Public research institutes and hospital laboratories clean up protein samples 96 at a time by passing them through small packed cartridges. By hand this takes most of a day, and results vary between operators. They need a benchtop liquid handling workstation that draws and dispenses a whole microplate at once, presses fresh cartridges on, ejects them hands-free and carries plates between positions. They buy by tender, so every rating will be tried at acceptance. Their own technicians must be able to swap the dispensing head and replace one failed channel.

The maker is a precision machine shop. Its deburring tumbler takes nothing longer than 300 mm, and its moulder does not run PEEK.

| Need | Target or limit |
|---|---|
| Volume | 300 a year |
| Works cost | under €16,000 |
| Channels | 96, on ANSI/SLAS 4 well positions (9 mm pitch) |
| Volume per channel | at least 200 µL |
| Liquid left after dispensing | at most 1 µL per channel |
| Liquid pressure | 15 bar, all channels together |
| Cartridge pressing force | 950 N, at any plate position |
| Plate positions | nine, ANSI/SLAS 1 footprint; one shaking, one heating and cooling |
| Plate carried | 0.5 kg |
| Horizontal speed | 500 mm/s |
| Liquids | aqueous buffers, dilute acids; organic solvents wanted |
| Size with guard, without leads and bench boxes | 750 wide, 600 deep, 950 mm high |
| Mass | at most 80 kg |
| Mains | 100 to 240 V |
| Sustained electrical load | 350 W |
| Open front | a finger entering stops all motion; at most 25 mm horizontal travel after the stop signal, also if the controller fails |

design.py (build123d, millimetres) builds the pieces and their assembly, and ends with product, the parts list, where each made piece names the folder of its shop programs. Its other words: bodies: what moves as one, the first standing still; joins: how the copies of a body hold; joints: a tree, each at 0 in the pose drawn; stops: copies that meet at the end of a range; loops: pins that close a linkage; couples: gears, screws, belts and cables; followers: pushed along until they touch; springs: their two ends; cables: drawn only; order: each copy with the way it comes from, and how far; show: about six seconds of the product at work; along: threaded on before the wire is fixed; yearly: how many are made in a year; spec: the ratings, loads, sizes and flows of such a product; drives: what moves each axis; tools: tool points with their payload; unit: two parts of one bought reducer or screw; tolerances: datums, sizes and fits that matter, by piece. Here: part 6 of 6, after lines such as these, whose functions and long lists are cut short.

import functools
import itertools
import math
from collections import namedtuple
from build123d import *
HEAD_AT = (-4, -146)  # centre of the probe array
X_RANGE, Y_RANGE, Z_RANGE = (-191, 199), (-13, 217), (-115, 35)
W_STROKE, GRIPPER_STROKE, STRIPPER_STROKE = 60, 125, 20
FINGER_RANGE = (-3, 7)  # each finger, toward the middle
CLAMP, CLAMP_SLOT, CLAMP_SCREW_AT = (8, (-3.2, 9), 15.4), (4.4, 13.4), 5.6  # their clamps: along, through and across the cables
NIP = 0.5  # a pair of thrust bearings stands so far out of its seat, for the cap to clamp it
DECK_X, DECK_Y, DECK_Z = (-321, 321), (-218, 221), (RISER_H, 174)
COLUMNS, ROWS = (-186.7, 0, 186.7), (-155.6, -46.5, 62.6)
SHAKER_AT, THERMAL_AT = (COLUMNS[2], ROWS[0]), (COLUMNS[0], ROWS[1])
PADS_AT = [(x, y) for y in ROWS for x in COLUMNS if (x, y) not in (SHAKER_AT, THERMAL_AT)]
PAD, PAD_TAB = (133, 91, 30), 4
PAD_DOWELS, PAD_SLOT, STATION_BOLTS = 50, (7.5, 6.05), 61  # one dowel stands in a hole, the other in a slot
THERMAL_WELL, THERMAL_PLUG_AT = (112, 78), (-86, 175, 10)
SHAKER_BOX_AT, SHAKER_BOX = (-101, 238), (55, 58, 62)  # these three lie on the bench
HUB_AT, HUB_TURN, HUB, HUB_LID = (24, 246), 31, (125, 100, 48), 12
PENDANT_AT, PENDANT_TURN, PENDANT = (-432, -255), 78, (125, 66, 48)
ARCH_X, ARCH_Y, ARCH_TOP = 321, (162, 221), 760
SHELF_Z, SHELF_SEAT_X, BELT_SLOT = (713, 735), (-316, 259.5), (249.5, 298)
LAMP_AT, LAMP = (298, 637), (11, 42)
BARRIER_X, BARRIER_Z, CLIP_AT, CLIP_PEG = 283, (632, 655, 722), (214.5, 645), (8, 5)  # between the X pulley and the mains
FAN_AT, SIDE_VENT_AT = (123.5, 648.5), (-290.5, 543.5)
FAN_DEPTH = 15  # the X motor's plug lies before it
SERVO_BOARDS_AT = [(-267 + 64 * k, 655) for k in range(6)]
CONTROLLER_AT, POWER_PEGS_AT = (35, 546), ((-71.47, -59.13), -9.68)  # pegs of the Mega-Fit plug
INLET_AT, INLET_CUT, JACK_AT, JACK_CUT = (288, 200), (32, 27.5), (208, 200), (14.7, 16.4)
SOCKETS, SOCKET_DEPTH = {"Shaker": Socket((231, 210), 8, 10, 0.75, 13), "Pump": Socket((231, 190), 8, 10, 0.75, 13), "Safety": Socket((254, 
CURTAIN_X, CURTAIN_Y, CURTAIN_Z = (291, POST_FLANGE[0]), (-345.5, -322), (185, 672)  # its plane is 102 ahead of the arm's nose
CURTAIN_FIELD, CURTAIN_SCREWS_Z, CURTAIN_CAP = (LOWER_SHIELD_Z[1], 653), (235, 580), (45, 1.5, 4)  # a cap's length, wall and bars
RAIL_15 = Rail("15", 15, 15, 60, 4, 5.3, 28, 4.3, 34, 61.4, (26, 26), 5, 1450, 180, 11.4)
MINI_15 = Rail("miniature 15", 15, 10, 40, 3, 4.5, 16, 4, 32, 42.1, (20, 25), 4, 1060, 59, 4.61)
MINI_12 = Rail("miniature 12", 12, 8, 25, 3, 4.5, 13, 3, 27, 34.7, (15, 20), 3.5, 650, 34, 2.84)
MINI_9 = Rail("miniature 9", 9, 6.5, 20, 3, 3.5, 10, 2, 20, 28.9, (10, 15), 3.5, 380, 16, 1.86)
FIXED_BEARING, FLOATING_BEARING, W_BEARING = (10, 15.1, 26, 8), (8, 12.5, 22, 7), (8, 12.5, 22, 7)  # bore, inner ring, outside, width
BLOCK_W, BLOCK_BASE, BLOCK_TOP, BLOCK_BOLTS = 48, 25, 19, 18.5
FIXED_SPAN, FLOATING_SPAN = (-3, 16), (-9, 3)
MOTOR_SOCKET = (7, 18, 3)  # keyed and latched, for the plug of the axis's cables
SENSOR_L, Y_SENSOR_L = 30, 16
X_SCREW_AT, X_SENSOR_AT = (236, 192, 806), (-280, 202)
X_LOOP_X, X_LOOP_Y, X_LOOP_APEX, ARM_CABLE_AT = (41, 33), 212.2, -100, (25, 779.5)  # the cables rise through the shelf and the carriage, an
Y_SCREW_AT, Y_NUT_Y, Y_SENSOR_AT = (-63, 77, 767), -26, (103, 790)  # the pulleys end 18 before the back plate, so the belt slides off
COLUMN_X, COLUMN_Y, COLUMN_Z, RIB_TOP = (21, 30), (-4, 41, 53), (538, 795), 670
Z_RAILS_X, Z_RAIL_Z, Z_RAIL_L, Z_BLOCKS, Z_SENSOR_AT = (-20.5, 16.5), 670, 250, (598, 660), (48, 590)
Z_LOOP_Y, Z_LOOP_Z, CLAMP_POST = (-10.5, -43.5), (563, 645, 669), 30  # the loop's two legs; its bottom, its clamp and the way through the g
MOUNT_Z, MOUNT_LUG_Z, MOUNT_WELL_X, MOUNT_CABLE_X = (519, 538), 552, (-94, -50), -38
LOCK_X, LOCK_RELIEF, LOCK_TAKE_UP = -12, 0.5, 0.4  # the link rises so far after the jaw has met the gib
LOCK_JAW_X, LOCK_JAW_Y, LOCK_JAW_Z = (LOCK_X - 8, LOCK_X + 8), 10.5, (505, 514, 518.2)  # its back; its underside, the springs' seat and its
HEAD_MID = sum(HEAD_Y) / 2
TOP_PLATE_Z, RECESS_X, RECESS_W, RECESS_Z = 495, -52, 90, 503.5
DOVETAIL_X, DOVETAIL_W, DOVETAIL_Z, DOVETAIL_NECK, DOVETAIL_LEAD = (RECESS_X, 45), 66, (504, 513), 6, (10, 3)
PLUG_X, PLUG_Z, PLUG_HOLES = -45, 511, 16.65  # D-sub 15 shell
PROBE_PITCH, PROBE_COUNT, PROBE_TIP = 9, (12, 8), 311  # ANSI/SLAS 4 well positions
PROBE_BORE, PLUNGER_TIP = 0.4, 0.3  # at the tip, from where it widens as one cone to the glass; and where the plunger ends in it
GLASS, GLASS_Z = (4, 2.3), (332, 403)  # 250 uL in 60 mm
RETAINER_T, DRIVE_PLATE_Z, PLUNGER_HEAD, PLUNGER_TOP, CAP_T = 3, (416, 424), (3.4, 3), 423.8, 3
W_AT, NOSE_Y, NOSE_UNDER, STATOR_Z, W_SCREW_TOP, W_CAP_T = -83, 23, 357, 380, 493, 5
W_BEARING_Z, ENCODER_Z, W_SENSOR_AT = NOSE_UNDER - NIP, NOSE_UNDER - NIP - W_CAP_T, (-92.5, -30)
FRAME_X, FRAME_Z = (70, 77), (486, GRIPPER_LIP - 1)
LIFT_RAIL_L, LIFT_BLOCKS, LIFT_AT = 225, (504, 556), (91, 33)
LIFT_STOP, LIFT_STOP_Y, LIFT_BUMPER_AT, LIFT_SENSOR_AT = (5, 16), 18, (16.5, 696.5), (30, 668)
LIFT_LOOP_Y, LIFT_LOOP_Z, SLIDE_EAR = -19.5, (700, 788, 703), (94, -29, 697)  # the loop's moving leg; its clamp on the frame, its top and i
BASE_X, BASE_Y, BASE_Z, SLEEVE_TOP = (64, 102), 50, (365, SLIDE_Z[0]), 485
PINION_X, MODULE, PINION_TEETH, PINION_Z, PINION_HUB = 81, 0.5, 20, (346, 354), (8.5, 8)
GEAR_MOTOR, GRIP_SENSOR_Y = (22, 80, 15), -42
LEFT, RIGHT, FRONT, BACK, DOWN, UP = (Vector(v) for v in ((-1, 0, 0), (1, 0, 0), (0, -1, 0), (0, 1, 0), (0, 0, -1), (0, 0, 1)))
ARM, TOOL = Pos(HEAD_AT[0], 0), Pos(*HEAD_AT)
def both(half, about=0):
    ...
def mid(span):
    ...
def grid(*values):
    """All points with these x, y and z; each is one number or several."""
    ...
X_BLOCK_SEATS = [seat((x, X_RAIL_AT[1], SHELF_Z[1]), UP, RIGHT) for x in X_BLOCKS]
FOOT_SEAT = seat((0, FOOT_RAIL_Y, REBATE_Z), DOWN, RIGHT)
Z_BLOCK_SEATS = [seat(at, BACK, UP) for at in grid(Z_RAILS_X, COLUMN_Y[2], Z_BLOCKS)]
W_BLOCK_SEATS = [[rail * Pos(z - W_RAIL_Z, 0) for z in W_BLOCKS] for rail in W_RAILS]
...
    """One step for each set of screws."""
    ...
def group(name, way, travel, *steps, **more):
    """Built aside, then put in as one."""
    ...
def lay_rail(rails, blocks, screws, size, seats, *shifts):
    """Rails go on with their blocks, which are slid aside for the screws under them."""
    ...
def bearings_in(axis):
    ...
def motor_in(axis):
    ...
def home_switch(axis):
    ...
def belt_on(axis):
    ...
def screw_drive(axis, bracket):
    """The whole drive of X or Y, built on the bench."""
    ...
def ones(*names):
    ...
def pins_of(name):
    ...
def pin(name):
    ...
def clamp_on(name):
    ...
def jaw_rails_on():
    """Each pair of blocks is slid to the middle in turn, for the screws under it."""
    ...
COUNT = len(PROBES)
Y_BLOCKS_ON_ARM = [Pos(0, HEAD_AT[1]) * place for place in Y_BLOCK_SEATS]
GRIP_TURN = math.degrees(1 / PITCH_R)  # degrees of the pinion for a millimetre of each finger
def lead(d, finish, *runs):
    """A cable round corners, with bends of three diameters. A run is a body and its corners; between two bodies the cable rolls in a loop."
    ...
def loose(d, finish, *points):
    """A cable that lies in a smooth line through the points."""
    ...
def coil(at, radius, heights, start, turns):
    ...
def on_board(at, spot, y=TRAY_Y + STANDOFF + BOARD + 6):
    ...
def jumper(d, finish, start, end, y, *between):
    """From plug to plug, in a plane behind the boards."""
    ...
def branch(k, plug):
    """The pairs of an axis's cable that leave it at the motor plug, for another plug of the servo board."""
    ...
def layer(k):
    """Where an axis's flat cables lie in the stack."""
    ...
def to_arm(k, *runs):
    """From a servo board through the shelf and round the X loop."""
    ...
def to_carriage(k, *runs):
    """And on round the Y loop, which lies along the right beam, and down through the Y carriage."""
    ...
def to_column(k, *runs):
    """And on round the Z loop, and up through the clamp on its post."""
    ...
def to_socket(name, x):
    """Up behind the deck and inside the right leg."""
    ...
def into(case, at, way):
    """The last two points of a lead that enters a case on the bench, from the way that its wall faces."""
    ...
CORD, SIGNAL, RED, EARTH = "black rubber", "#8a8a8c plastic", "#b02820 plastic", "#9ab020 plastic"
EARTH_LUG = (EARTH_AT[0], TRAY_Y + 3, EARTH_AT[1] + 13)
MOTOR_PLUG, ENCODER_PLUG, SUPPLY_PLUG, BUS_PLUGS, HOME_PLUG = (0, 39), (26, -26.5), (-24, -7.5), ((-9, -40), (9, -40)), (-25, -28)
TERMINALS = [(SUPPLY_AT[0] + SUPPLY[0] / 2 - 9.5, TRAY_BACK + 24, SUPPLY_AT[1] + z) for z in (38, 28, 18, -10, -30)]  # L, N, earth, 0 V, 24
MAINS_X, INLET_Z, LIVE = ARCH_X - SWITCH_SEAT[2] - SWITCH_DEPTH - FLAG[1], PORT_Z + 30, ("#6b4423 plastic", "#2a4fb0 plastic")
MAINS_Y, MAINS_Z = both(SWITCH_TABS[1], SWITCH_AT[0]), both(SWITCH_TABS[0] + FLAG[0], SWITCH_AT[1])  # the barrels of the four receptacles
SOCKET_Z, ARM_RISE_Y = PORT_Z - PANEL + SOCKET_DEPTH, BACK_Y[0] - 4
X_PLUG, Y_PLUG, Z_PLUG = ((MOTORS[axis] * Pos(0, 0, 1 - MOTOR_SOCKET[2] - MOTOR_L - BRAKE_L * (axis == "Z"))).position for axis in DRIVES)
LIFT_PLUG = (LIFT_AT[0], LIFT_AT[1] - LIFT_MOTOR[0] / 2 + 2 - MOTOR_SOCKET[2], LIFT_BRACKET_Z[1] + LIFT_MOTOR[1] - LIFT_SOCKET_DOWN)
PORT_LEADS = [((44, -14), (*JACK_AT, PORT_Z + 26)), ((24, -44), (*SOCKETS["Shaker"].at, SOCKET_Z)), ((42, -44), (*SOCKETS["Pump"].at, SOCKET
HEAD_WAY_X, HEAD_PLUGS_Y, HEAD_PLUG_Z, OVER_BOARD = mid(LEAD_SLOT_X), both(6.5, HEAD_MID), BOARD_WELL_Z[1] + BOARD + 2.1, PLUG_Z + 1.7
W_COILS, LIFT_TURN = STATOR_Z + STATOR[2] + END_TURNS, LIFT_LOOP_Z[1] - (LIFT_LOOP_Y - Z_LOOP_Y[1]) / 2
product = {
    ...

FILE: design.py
    # Rails: mains, 230 V 2 A, from the fused inlet through the two-pole switch to the supply. 24 V 14.6 A, 29 A for 5 s, from the supply to the controller
    # board, 2.5 mm2. From there the motor rail, 24 V, through two 16 A relays to each servo board, 1.5 mm2; and the logic rail, 24 V 3 A, with CAN
    # on the bus cable. Each board makes its own 12, 5 and 3.3 V. Stop button and light curtain open two loops in their hub, one for each relay's coil.
    # Both loops also run as plain copper through the controller board and on in the bus cable, to a stop input on each servo board. A board that finds either
    # open brakes its axis with full current, whatever the controller does; the grip's board squeezes a held plate with its peak, 0.5 N m, until its brake holds.
    # X stops from 500 mm/s in 35 ms and 10 mm, Y in 7 mm. Behind a diode, each coil holds on
    # from a capacitor for 45 to 350 ms and then drops, whatever the controller does; the second relay then puts 1.5 Ohm across the rail, which alone stops X in 19 mm.
    # The motor rail charges through 10 Ohm before the first relay closes. While braking, the servo boards hold it under 28 V and burn the rest in the windings.
    # Servo boards 1 to 6, each 6 A and 17 A peak in the phases: X, Y, Z, W, gripper lift, grip. X, Y and Z take 5.5 A and 16 A peak, W 5.4 A and 7.7 A, the others 1 A.
    # The supply gives their power, not the sum of the phase currents: X and Y are held to 190 W each (100 W at rated force and full speed), Z takes 310 W.
    # Z never presses while X or Y move, so the most is 540 W, 23 A, for a tenth of a second; X, Y and W together at their ratings take 14 A.
    # The moving axes hang on high-flex flat cables, 13 x 0.13 with 0.035 of rolled copper: two for each phase of Y, Z and W (0.8 mm2), and one for all three of gripper
    # lift or grip. Each axis has a shielded one, 0.25 thick, for encoder, Hall sensors, home switch and brake. Every cable ends in keyed plugs at its board and its motor.
    # In the loops they lie on a cambered steel band, 0.1 thick, and roll at R 16 or more, which strains their copper 0.11 % (R 12 and 0.15 % in the gripper's own loop).
    # The encoders' A, B and Z run as RS-422 pairs to a terminated receiver on each servo board; the Hall lines pass a low-pass of 10 us there.
    # The brakes of Z, gripper lift and grip hang on the motor rail, at their boards' brake outputs. W's phases go from the head's plug, four poles each,
    # straight to the motor; its signals pass the head board, which has the line driver. Fan, lights, shaker, pump port and curtain: controller board.
    "cables": [
        *(lead(2.5, finish, ("frame", (INLET_AT[0] + 3, y, INLET_Z), (INLET_AT[0] + 3, y, 617), (MAINS_X, end, 642), (MAINS_X, end, MAINS_Z[0]))) for y, end, finish in zip(both(7, INLET_AT[1]), MAINS_Y, LIVE)),
        *(
            lead(2.5, finish, ("frame", (MAINS_X, start, MAINS_Z[1]), (MAINS_X, start, 718 - 3 * k), (MAINS_X, down, 718 - 3 * k), (MAINS_X, down, 614 + 3 * k), (200, down, 614 + 3 * k), (172, down, 602 - 3 * k), (x + 16 + 4 * k, 217, 602 - 3 * k), (x + 16 + 4 * k, 217, z), (x, 217, z), (x, y, z)))
            for k, (start, down, finish, (x, y, z)) in enumerate(zip(MAINS_Y, both(-1.5, CLIP_AT[0]), LIVE, TERMINALS))
        ),
        lead(2.5, EARTH, ("frame", (INLET_AT[0] + 7, INLET_AT[1], INLET_Z), (INLET_AT[0] + 7, INLET_AT[1], 624), (274, INLET_AT[1], 624), (268, 186, 660), (EARTH_LUG[0] + 1, EARTH_LUG[1], 660), (EARTH_LUG[0] + 1, *EARTH_LUG[1:]))),
        jumper(2.5, EARTH, TERMINALS[2], EARTH_LUG, 219, (TERMINALS[2][0] + 11, TERMINALS[2][2]), (TERMINALS[2][0] + 11, 595), (EARTH_LUG[0] - 14, 595), (EARTH_LUG[0] - 14, EARTH_LUG[2])),
        *(jumper(3.5, finish, terminal, on_board(CONTROLLER_AT, (-65.3, z)), 216) for terminal, finish, z in zip(TERMINALS[3:], (CORD, RED), (10, 15.7))),
        *(jumper(4, RED, on_board(CONTROLLER_AT, (20 * k - 40, 43)), on_board(at, SUPPLY_PLUG), 213.5, (at[0] + 6, 604 + 4.2 * (5 - k))) for k, at in enumerate(SERVO_BOARDS_AT)),
        *(jumper(3, SIGNAL, on_board(a, BUS_PLUGS[1]), on_board(b, BUS_PLUGS[0]), 207) for a, b in zip(SERVO_BOARDS_AT, SERVO_BOARDS_AT[1:])),
        jumper(3, SIGNAL, on_board(CONTROLLER_AT, (69, 14)), on_board(SERVO_BOARDS_AT[-1], BUS_PLUGS[1]), 207),
        lead(3, CORD, ("frame", on_board(CONTROLLER_AT, (-18, -44)), on_board(CONTROLLER_AT, (-18, -44), 206), (FAN_AT[0], 206, 515), (FAN_AT[0], ARCH_Y[1] - FAN_DEPTH + 2, FAN_AT[1] - 40))),
        lead(3, CORD, ("frame", on_board(CONTROLLER_AT, (8, -44)), on_board(CONTROLLER_AT, (8, -44), 208), (168, 208, 512), (170, 185, 580), (172, 183, 620), (266, 183, 620), (276, 171.5, 622), (LAMP_AT[0] - LAMP[0] / 2, 171.5, 622))),
        lead(3, CORD, ("frame", on_board(CONTROLLER_AT, (-5, -44)), on_board(CONTROLLER_AT, (-5, -44), 215), (-308, 215, 600), (-308, 190, 604), (-308, 186, LAMP_AT[1]), (-LAMP_AT[0] - 5, ARCH_Y[0] + 11, LAMP_AT[1]))),
        *(
            lead(3, SIGNAL, ("frame", on_board(CONTROLLER_AT, spot), on_board(CONTROLLER_AT, spot, 217 - 3.5 * k), (166, 217 - 3.5 * k, 540), (169 + 2 * k, 203, 622 + 4 * k), (*end[:2], 622 + 4 * k), end))
            for k, (spot, end) in enumerate(PORT_LEADS)
        ),
        *(branch(k, plug) for k in range(len(SERVO_BOARDS_AT)) for plug in (ENCODER_PLUG, HOME_PLUG)[: 2 if k else 1]),
        lead(3, CORD, ("frame", on_board(SERVO_BOARDS_AT[0], MOTOR_PLUG), on_board(SERVO_BOARDS_AT[0], MOTOR_PLUG, 202), (SERVO_BOARDS_AT[0][0] + 30, 202, 699), (X_PLUG.X - 43, 202, 699), X_PLUG + LEFT * 19, X_PLUG)),
        lead(3, SIGNAL, ("frame", (*X_SENSOR_AT, SHELF_Z[0] - 4.7), (*X_SENSOR_AT, 670), on_board(SERVO_BOARDS_AT[0], HOME_PLUG, 207), on_board(SERVO_BOARDS_AT[0], HOME_PLUG))),
        to_arm(1, [*grid(ARM_CABLE_AT[0], ARM_RISE_Y - layer(1), (ARM_CABLE_AT[1] - layer(1), 837.5)), *grid(Y_PLUG.X, (ARM_RISE_Y - layer(1), Y_PLUG.Y - 10), 837.5), Y_PLUG + FRONT * 10, Y_PLUG]),
        lead(3, SIGNAL, ("arm", (Y_SWITCH_X + Y_SENSOR_L, *Y_SENSOR_AT), (61.5, *Y_SENSOR_AT), *grid(61.5, 123, (Y_SENSOR_AT[1], 837.5)), *grid(Y_PLUG.X + 6, (123, Y_PLUG.Y - 20), 837.5), Y_PLUG + (6, -20, 0), Y_PLUG + RIGHT * 6)),
        to_carriage(2, [*grid(RIBBON_X, (Z_LOOP_Y[0] + layer(2), Z_PLUG.Y), Z_PLUG.Z - 10), Z_PLUG + DOWN * 10, Z_PLUG]),
        lead(3, SIGNAL, ("carriage", (-COLUMN_X[1] - 1 - SENSOR_L, *Z_SENSOR_AT), (-81, *Z_SENSOR_AT), *grid(-81, (Z_SENSOR_AT[0], Z_PLUG.Y), Z_PLUG.Z - 20), Z_PLUG + (-6, 0, -20), Z_PLUG + LEFT * 6)),
        to_column(3, [(48, Z_LOOP_Y[1], Z_LOOP_Z[2]), (48, Z_LOOP_Y[1], 630), (48, -47, 560), (MOUNT_CABLE_X, -47, 560), (MOUNT_CABLE_X, HEAD_MID, 560), (MOUNT_CABLE_X, HEAD_MID, PLUG_Z), (PLUG_X + 4.5, HEAD_MID, PLUG_Z)]),
        to_column(4, [*grid(FRAME_X[1] + 0.6, (Z_LOOP_Y[1] - layer(4), 0), Z_LOOP_Z[2]), *grid((FRAME_X[1] + 0.6, LIFT_AT[0]), 0, LIFT_PLUG[2]), LIFT_PLUG]),
        lead(3, SIGNAL, ("column", (51, *LIFT_SENSOR_AT), (35, *LIFT_SENSOR_AT), (35, 9, 642), (79.5, 9, 642), (79.5, 9, 762), (85, 21.5, 772))),
        to_column(
            5, grid(FRAME_X[1] + CLAMP[2] / 2, Z_LOOP_Y[1] - layer(5), (Z_LOOP_Z[2], LIFT_TURN)),
            ("gripper", *grid(SLIDE_EAR[0] - CLAMP[2] / 2, LIFT_LOOP_Y, (LIFT_TURN, 690)), (83.4, LIFT_LOOP_Y, 600), (83.4, LIFT_LOOP_Y, 462), (PINION_X, 0, 462), (PINION_X, 0, BASE_Z[1] + GEAR_MOTOR[1] + MOTOR_SOCKET[2] - 1)),
        ),
        lead(3, SIGNAL, ("gripper", (PINION_X, GRIP_SENSOR_Y, 394), (PINION_X, GRIP_SENSOR_Y, 408), (74, GRIP_SENSOR_Y, 425), (74, GRIP_SENSOR_Y, 445), (74, -7.1, 445))),
        lead(3, CORD, ("column", (RECESS_X - 4.5, HEAD_MID, OVER_BOARD), (HEAD_WAY_X, HEAD_MID, OVER_BOARD), (HEAD_WAY_X, HEAD_MID, W_COILS - 1))),
        lead(3, SIGNAL, ("column", (RECESS_X - 4.5, HEAD_MID + 4, HEAD_PLUG_Z), (HEAD_BOARD_AT[0] + 13, HEAD_MID + 4, HEAD_PLUG_Z))),
        lead(3, SIGNAL, ("column", (HEAD_BOARD_AT[0] - 11, HEAD_PLUGS_Y[0], HEAD_PLUG_Z), (HEAD_WAY_X - 1.5, HEAD_PLUGS_Y[0], HEAD_PLUG_Z), (HEAD_WAY_X - 1.5, HEAD_PLUGS_Y[0], 420), (W_AT - 15, -9, W_COILS - 0.5))),
        lead(3, SIGNAL, ("column", (HEAD_BOARD_AT[0] - 11, HEAD_PLUGS_Y[1], HEAD_PLUG_Z), *grid(HEAD_WAY_X - 1.5, HEAD_PLUGS_Y[1], (HEAD_PLUG_Z, 480)), *grid(HEAD_WAY_X - 1.5, 38, (480, ENCODER_Z - 7)), *grid(W_AT, (38, 11), ENCODER_Z - 7))),
        lead(3, SIGNAL, ("column", *grid(*W_SENSOR_AT, (DRIVE_PLATE_Z[0] - 1 - SENSOR_L, 365)), *grid(HEAD_WAY_X - 1.5, -47, (365, 465)), *grid(HEAD_WAY_X + 1.5, HEAD_MID - 4, (480, OVER_BOARD)), (RECESS_X - 4.5, HEAD_MID - 4, OVER_BOARD))),
        loose(
            5.5, CORD, (303, CURTAIN_Y[1] - CURTAIN_CAP[1], 200), (303, -228, 200), (305, -208, 197), (316, -182, 189), (325.5, -168, 170), (327, -160, 135), (333, -162, 92), (332, -186, 46), (316, -214, 23), (290, -227, 14), (258, -226, 13), (242, -196, 8),
            *coil((165, -20), 78, (3, 22), -45, 3)[2:-5], (125, 80, 20), *into(HUB_SEAT, (0, -HUB[1] / 2, 22), FRONT),
        ),
        loose(4, CORD, (245, SHAKER_AT[1] + 51.5, 186), (258, -100, 187), (290, -112, 187), (317, -128, 183), (325.5, -134, 168), (329, -142, 125), (328, -172, 92), (312, -212, 79), (288, -226, 76), (257, -225, 74), (238, -180, 58), (228, -90, 34), (200, 40, 30), (60, 110, 14), (-40, 160, 12), (SHAKER_BOX_AT[0] + 21.5, SHAKER_BOX_AT[1] - 19.4, 30)),
        loose(4, CORD, (SHAKER_BOX_AT[0] + 28, SHAKER_BOX_AT[1] - 12.2, 16), (-40, 185, 5), (30, 135, 3), (130, 125, 3), (213, 140, 8), *to_socket("Shaker", 293)),
        loose(4, CORD, *reversed(into(HUB_SEAT, (40, -HUB[1] / 2, 20), FRONT)), (140, 172, 14), (195, 180, 14), *to_socket("Safety", 298)),
        loose(
            5, SIGNAL, (-303, CURTAIN_Y[1] - CURTAIN_CAP[1], 200), (-303, -228, 200), (-305, -208, 197), (-316, -182, 189), (-326, -168, 170), (-328, -140, 135), (-328, -20, 95), (-328, 160, 75), (-318, 218, 75), (-290, 229, 80), (-252, 224, 88), (-238, 160, 100),
            *coil((-160, 45), 74, (104, 42), 180, 5.5), (-62, 100, 28), (10, 115, 24), *into(HUB_SEAT, (-40, -HUB[1] / 2, 22), FRONT),
        ),
        loose(
            4, CORD, *reversed(into(PENDANT_SEAT, (PENDANT[0] / 2 - 1.3, 0, 22), RIGHT)), (-390, -90, 6), (-360, 40, 3), (-350, 190, 3), (-310, 245, 3), (-235, 240, 3), (-165, 195, 3), (-100, 186, 4),
            *into(HUB_SEAT, (-HUB[0] / 2, -20, 26), LEFT),
        ),
        loose(7, "#4c8a1c plastic", (THERMAL_AT[0] - 20, THERMAL_AT[1] - 30, DECK_Z[1] - 34), (THERMAL_AT[0] - 24, THERMAL_AT[1] - 30, 118), (-232, -52, 72), *coil((-185, 50), 82, (33, 3.5), -135, 4.25)[1:], (-92, 45, 4), (THERMAL_PLUG_AT[0], 90, 9), Vector(THERMAL_PLUG_AT) + FRONT * 55),
    ],
    "order": [
        put(ones("Deck")),
        put(first("Dowel", len(DOWELS_AT)) + ones("Diamond pin"), UP, 20),
        *lay_rail(ones("Foot rail"), ones("Foot rail block"), FOOT_RAIL_SCREWS, MINI_15, [ARM * FOOT_SEAT], RIGHT * 60),
        *group(
            "arch", UP, 30,
            put(ones("Arch")), *lay_rail(ones("X rail"), first("X rail block", 2), X_RAIL_SCREWS, RAIL_15, [ARM * place for place in X_BLOCK_SEATS], RIGHT * 160), put(first("Pedestal", 2), UP, 60), put(PEDESTAL_SCREWS.copies, UP, 70),
            put(home_switch("X"), UP, 40), *clamp_on("shelf"), put(ones("Mains switch"), RIGHT, 40), put(first("Switch receptacle", 4), LEFT, 12),
        ),
        *fit(ARCH_BOLTS),
        *(step for k in (1, 2) for step in group(f"riser {k}", DOWN, 20, put(each("Riser web", k)), put(each("Riser post", k) + each("Rear riser post", k), WEB_SCREWS[k - 1].way, 20), *fit(WEB_SCREWS[k - 1]))),
        put(RISER_BOLTS.copies, DOWN, 170),
        *group("X carriage", UP, 30, put(ones("X carriage")), put(each("X buffer", 1), LEFT, 15), put(each("X buffer", 2), RIGHT, 15), pin("back plate"), *clamp_on("X carriage")), *fit(X_BLOCK_SCREWS),
        *group("X drive", BACK, 80, *screw_drive("X", ones("Nut bracket"))), put(ones("X belt guard"), UP, 70),
        *fit(FIXED_BOLTS["X"], FLOATING_BOLTS["X"], NUT_BOLTS["X"]),

        *group("back plate", FRONT, 30, put(ones("Arm back plate")), pin("left beam"), pin("right beam")), *fit(BACK_BOLTS),
        *group("left beam", LEFT, 100, put(ones("Left beam")), *lay_rail(ones("Y rail"), each("Y rail block", 1, 2), Y_RAIL_SCREWS[0], MINI_15, Y_BLOCKS_ON_ARM, BACK * 130), *group("Y drive", RIGHT, 60, *screw_drive("Y", ones("Y nut bracket")), put(ones("Y buffer"), FRONT, 10)), *fit(FIXED_BOLTS["Y"], FLOATING_BOLTS["Y"]), put(each("Cover standoff", 1, 2), LEFT, 20)),
        *group("right beam", RIGHT, 40, put(ones("Right beam")), *lay_rail(each("Y rail", 2), each("Y rail block", 3, 4), Y_RAIL_SCREWS[1], MINI_15, Y_BLOCKS_ON_ARM, BACK * 130), put(home_switch("Y"), LEFT, 30), *clamp_on("beam's root"), *clamp_on("beam"), put(each("Cover standoff", 3, 4), RIGHT, 20)),
        *fit(*BEAM_BOLTS), put(ones("Y belt guard"), DOWN, 100), *fit(Y_GUARD_SCREWS),
        *group(
            "Z unit", DOWN, 150,
            put(ones("Y carriage")), *clamp_on("Y carriage"), put(ones("Z bridge"), UP, 20), *fit(BRIDGE_SCREWS), *bearings_in("Z"), *motor_in("Z"),
            *group(
                "Z column", DOWN, 320,
                put(ones("Z column")), put(ones("Z stop pin"), BACK, 15), *lay_rail(first("Z rail", 2), first("Z rail block", 4), Z_RAIL_SCREWS, MINI_12, Z_BLOCK_SEATS, UP * 110),
                *group("Z screw", FRONT, 80, put(ones("Z ball screw", "Z ball nut")), put(each("Nut bracket", 2), DOWN, 170), *fit(NUT_SCREWS["Z"])), *fit(NUT_BOLTS["Z"]),
            ),
            *belt_on("Z"), put(ones("Z channel"), BACK, 50), put(pins_of("channel"), UP, 25), put(each("Z stop pin", 2), BACK, 25), *fit(CHANNEL_SCREWS, Z_BLOCK_SCREWS), put(home_switch("Z"), LEFT, 40), put(first("Bumper", 2), DOWN, 10),
        ),
        *fit(Y_BLOCK_SCREWS, NUT_BOLTS["Y"]),
        put(ones("Z cover"), DOWN, 200), *fit(*Z_COVER_SCREWS),
        *group(
            "head mount", DOWN, 150,
            put(ones("Head mount")), pin("column"), pin("dovetail"), put(ones("Lock stop pin"), LEFT, 12),
            *group("lock jaw", DOWN, 40, put(ones("Lock link")), put(ones("Lock jaw"), DOWN, 10), put(ones("Lock spring"), DOWN, 15), *fit(LOCK_SCREW)),
            put(ones("Lock cam"), LEFT, 110), put(ones("Wave washer"), LEFT, 15), put(ones("Cam clip"), UP, 25), put(ones("Inner Z cover"), UP, 40), *fit(*INNER_SCREWS),
        ),
        *fit(COLUMN_BOLTS),
        *group("dovetail", DOWN, 20, put(ones("Dovetail")), put(ones("Head plug") + first("Plug bush", 2), LEFT, 12), *fit(PLUG_SCREWS)), *fit(DOVETAIL_BOLTS),
        put(ones("Arm cover"), UP, 140), *fit(*ARM_SCREWS),
        *group(
            "gripper", RIGHT, 60,
            put(ones("Gripper slide")), put(ones("Gripper base"), DOWN, 20), *fit(BASE_SCREWS), *jaw_rails_on(), put(ones("Guard lug"), DOWN, 20), *fit(GUARD_LUG_SCREWS),
            *group("grip motor", None, 0, put(ones("Grip motor", "Grip motor shaft")), put(ones("Pinion"), DOWN, 20), put(ones("Pinion set screw"), LEFT, 10), path=[xyz(UP * 28), xyz(LEFT * 40)]), *fit(GEAR_MOTOR_SCREWS),
            put(home_switch("grip"), UP, 40), put(each("Bumper", 3), UP, 10), *clamp_on("slide"), *lay_rail(ones("Lift rail"), first("Lift rail block", 2), LIFT_RAIL_SCREWS, MINI_12, LIFT_BLOCK_SEATS, UP * 100),
            put(first("Rack carrier", 2), DOWN, 20), *fit(*JAW_SCREWS),
            *(step for k, way in enumerate((FRONT, BACK)) for step in (put(each("Gripper finger", k + 1), way, 20), *fit(FINGER_SCREWS[k]), put(each("Finger dowel", 2 * k + 1, 2 * k + 2), way, 15))),
            put(ones("Pinion guard"), RIGHT, 40), *fit(GUARD_SCREW),
            put(ones("Gripper sleeve"), RIGHT, 50), *fit(*SLEEVE_SCREWS),
            *group(
                "lift", LEFT, 50,
                put(ones("Lift motor", "Lift ball screw", "Lift ball nut")), put(ones("Lift motor bracket"), LEFT, 35), *fit(LIFT_MOTOR_SCREWS), put(ones("Lift lug"), DOWN, 170), *fit(LIFT_NUT_SCREWS),
            ),
            *fit(LUG_SCREWS), put(ones("Gripper frame"), LEFT, 20), *fit(LIFT_BLOCK_SCREWS, LIFT_BRACKET_SCREWS),
            put(ones("Lift stop pin", "Clamp standoff"), LEFT, 20), put(home_switch("gripper lift"), LEFT, 40), *clamp_on("post"), *clamp_on("gripper frame"),
        ),
        *fit(FRAME_BOLTS), put(ones("Gripper cover"), path=[xyz(UP * 20), xyz(RIGHT * 60)]), *fit(*GRIPPER_COVER_SCREWS),
        *group(
            "head", LEFT, 190,
            put(ones("Syringe block")), put(home_switch("W"), UP, 40),
            *({"group": f"syringe {k}", "steps": [put(each("Probe", k)), put(each("Glass barrel", k), UP, 35)]} for k in range(1, COUNT + 1)),  # potted and leak-tested on the bench
            put([f"@syringe {k}" for k in range(1, COUNT + 1)], DOWN, 60), put(first("Tip box pin", 4), DOWN, 60),
            put(first("Stripper spring", 4), UP, 45), put(first("Stripper column", 4), UP, 70), put(ones("Stripper plate"), DOWN, 40), put(ones("Barrel retainer"), UP, 10), *fit(RETAINER_SCREWS),
            put(ones("W stator"), UP, 30), *(put(each("W bearing inner ring", k) + each("W bearing outer ring", k), DOWN, 30) for k in (2, 1)), put(ones("Bearing cap"), DOWN, 20), *fit(W_CAP_SCREWS),
            *group("W screw", UP, 70, put(ones("W ball screw", "W ball nut")), put(ones("W rotor"), DOWN, 60)),
            put(ones("W lock nut"), DOWN, 20), put(ones("W encoder disc", "W encoder set screw"), DOWN, 15), put(ones("W encoder"), DOWN, 15), *fit(ENCODER_SCREWS),
            *(step for k, way in enumerate((FRONT, BACK)) for step in (put(each("Rail post", k + 1), way, 30), *fit(POST_SCREWS_W[k]), *lay_rail(each("W rail", k + 1), each("W rail block", 2 * k + 1, 2 * k + 2), W_RAIL_SCREWS[k], MINI_9, W_BLOCK_SEATS[k], UP * 30, UP * 60))),
            put(ones("Drive plate"), UP, 90), *fit(W_NUT_SCREWS), put(first("W stop screw", 2), UP, 25), put(first("Plunger", COUNT), UP, 115), put(ones("Plunger cap"), UP, 10), *fit(PLUNGER_CAP_SCREWS), put(first("Plunger screw", COUNT), UP, 12),
            *(step for k, way in enumerate((FRONT, BACK)) for step in (*group(f"cheek {k + 1}", way, 20, put(each("Cheek", k + 1)), put(each("Cheek dowel", 4 * k + 3, 4 * k + 4), way, 15)), *fit(W_BLOCK_SCREWS[k], CHEEK_SCREWS[k]), put(each("Cheek dowel", 4 * k + 1, 4 * k + 2), way, 15))),
            put(ones("Head top plate"), UP, 20), *fit(TOP_SCREWS), put(ones("Head socket"), RIGHT, 15), *fit(SOCKET_SCREWS), put(ones("Head board"), UP, 25), *fit(HEAD_BOARD_SCREWS),
            put(ones("Head lid"), UP, 10), *fit(LID_SCREWS), put(first("Gib", 2), UP, 25), *fit(GIB_SCREWS), put(ones("Head end plate"), RIGHT, 20), *fit(*END_SCREWS),
            *group("side panel", LEFT, 20, put(ones("Head side panel")), put(ones("Hand grip"), LEFT, 10), *fit(HANDLE_SCREWS)), *fit(*LEFT_PANEL_SCREWS),
            put(each("Head panel", 1), FRONT, 20), put(each("Head panel", 2), BACK, 20), *fit(*FRONT_PANEL_SCREWS),
        ),
        put(each("Retainer pin", 1), FRONT, 40), put(each("Retainer pin", 2), BACK, 40), put(each("Finger stud", 1, 2), FRONT, 15), put(each("Finger stud", 3, 4), BACK, 15),
        put(ones("Head lock"), LEFT, 20), put(ones("Lock cross pin"), LEVER_SEAT.y_axis.direction, 18),
        *group("tie bar", FRONT, 30, put(ones("Tie bar")), put(each("Y buffer", 2, 3), BACK, 10)), *fit(NOSE_BOLTS), put(ones("Nose plate"), FRONT, 10),
        put(ones("Foot shim"), DOWN, 15), put(ones("Tie bar foot"), DOWN, 25), *fit(FOOT_BLOCK_SCREWS, FOOT_SCREWS),
        put(first("Plate pad", len(PADS_AT)), UP, 30), *fit(PAD_SCREWS),
        put(ones("Orbital shaker") + first("Shaker corner", 2) + first("Shaker clamp", 2), UP, 40), put(ones("Thermal station"), UP, 75), *fit(STATION_SCREWS),
        *group(
            "electronics", BACK, 60,
            put(ones("Board tray")), put(first("Board standoff", len(BOARD_POSTS_AT)), FRONT, 15), put(ones("Power supply"), BACK, 20), *fit(SUPPLY_SCREWS),
            put(first("Servo board", len(SERVO_BOARDS_AT)) + ones("Controller board"), BACK, 15), *fit(BOARD_SCREWS),
        ),
        *fit(TRAY_SCREWS),
        *group(
            "port panel", BACK, 60,
            put(ones("Port panel")), put(ones("Mains wire clip"), RIGHT, 12), put(ones(*(f"{name} socket" for name in SOCKETS)), DOWN, 20), put(first("Socket nut", 2) + ones("Safety socket nut"), UP, 15),
        ),
        *fit(PORT_SCREWS), put(ones("Earth lock washer"), BACK, 60), put(ones("Earth lug"), BACK, 60), *fit(EARTH_SCREW), put(ones("Mains inlet", "Network jack"), DOWN, 40),
        put(first("Status light", 2), FRONT, 20),
        *group("rear cover", BACK, 40, put(ones("Rear cover")), put(ones("Fan"), FRONT, 20), *fit(FAN_SCREWS)), put(each("Earth lock washer", *range(2, 8)), BACK, 10), *fit(REAR_SCREWS),
        put(ones("Top cover"), UP, 130), put(each("Earth lock washer", 8, 9), BACK, 10), *fit(HOOD_SCREWS),
        *(
            step
            for k, (side, name, curtain) in enumerate(((LEFT, "Left guard", "sender"), (RIGHT, "Guard", "receiver")))
            for step in (
                put(ones(f"{name} bracket"), FRONT, 50), *fit(BRACKET_SCREWS[k]), put(ones(f"{name} post"), FRONT, 50), *fit(POST_SCREWS[k]), put(ones(f"Light curtain {curtain}") + first(f"Curtain {curtain} cap", 2), -side, 40), *fit(CURTAIN_SCREWS[k]),
                put(each("Side shield", k + 1), side, 30), *fit(SIDE_SCREWS[k], EAR_SCREWS[k]), put(each("Notch cover", 3 * k + 1, 3 * k + 2, 3 * k + 3), side, 10), *fit(FLAP_SETS[k]),
            )
        ),
        put(ones("Upper shield"), FRONT, 20), *group("lower shield", FRONT, 50, put(ones("Lower shield")), put(ones("Sill"), BACK, 10)), put(first("Shield washer", 8), FRONT, 10), *fit(*UPPER_SCREWS, *LOWER_SCREWS),
        put(first("Shield block", 2), BACK, 40), *fit(REAR_BLOCK_BOLTS), put(ones("Rear shield"), BACK, 20), *fit(REAR_BLOCK_SCREWS, MIDDLE_SCREW), put(each("Notch cover", 7, 8, 9), BACK, 10), *fit(FLAP_SETS[2]),
        put(ones("Thermal station plug"), BACK, 120), put(ones("Shaker control"), BACK, 100), put(ones("Stop hub", "Hub terminal"), BACK, 150), put(ones("Stop pendant", "Stop button"), UP, 80),
    ],
    "show": [
        {"move": {"X": COLUMNS[0] - HEAD_AT[0], "Y": ROWS[2] - HEAD_AT[1], "Z": Z_RANGE[1]}, "seconds": 1},
        {"move": {"Z": -98}, "seconds": 0.7},
        {"move": {"W": W_STROKE}, "seconds": 0.6},
        {"move": {"Z": 0}, "seconds": 0.5},
        {"move": {"X": COLUMNS[2] - HEAD_AT[0], "Y": ROWS[1] - HEAD_AT[1]}, "seconds": 0.9},
        {"move": {"Z": -98}, "seconds": 0.5},
        {"move": {"W": 0}, "seconds": 0.6},
        {"move": {"Z": 0, "grip": 6.9 * GRIP_TURN}, "seconds": 0.5},
        {"move": {"gripper lift": -STRIPPER_STROKE}, "seconds": 0.3},
        {"move": {"gripper lift": 0}, "seconds": 0.2},
        {"move": {"X": COLUMNS[1] - HEAD_AT[0], "grip": FINGER_RANGE[0] * GRIP_TURN}, "seconds": 0.6},
        {"move": {"gripper lift": -GRIPPER_STROKE, "Z": -5}, "seconds": 1},
        {"move": {"grip": 5 * GRIP_TURN}, "seconds": 0.3},
        {"move": {"gripper lift": -70, "Z": 20}, "seconds": 0.6},
    ],
    "tolerances": {
        "Fixed bearing block": {"general": "ISO 2768-mK", "datums": [[0, -BLOCK_BASE, mid(FIXED_SPAN)], [0, BLOCK_TOP - 2, FIXED_SPAN[1] - NIP]], "features": [{"at": [0, 0, FIXED_BEARING[3]], "size": "JS6", "position": 0.05, "ra": 0.8}]},
        "Floating bearing block": {"general": "ISO 2768-mK", "datums": [[0, -BLOCK_BASE, mid(FLOATING_SPAN)]], "features": [{"at": [0, 0, mid(FLOATING_SPAN)], "size": "JS6", "position": 0.05, "ra": 0.8}]},
        "Plate pad": {"general": "ISO 2768-mK", "datums": [[0, 0.9 * PAD[1] / 2, 0], [-PAD_DOWELS, 0, 3]], "features": [{"at": [PAD_DOWELS, y, 3], "place": 0.02} for y in both(PAD_SLOT[1] / 2)]},
        # The seven sizes in the lock's chain add up to less than its take-up
        "Dovetail": held([(0, HEAD_MID, MOUNT_Z[0])], (0, HEAD_MID - DOVETAIL_W / 2 + 3, DOVETAIL_Z[1] + 3), (LOCK_X, LOCK_JAW_Y, DOVETAIL_Z[1])),
        "Gib": held([(11, RECESS_W / 2 - 3, RECESS_Z), (0, RECESS_W / 2, PLUG_Z)], (0, DOVETAIL_W / 2 - 2, DOVETAIL_Z[1] + 2)),
        "Head top plate": held([(0, HEAD_MID, RECESS_Z)], *grid(0, both(RECESS_W / 2, HEAD_MID), PLUG_Z)),
        "Lock jaw": held([(LOCK_X, LOCK_JAW_Y, PLUG_Z), (LOCK_X, LOCK_JAW_Y + 2, LOCK_JAW_Z[2])], (LOCK_X, HEAD_MID + DOVETAIL_W / 2 - 2, DOVETAIL_Z[1] + 2)),
        "together": [["Rack carrier", "Gripper finger"], ["Drive plate", "Cheek"]],
    },
    "spec": {
        "grams": 70000,
        "volts": 230,  # it takes 100 to 240 V
        "watts": 350,
        "loads": [{"on": "Syringe block-1", "newtons": 950, "way": [0, 0, 1]}],  # pressing 96 cartridges on
        "flows": [{"of": "water", "bar": 15, "in": xyz((*PROBES[0], PROBE_TIP + 1), TOOL), "out": xyz((*PROBES[0], mid(GLASS_Z)), TOOL), "open": {"W": W_STROKE}, "bore": PROBE_BORE}],  # one of 96 like syringes, the only wetted parts
    },
}
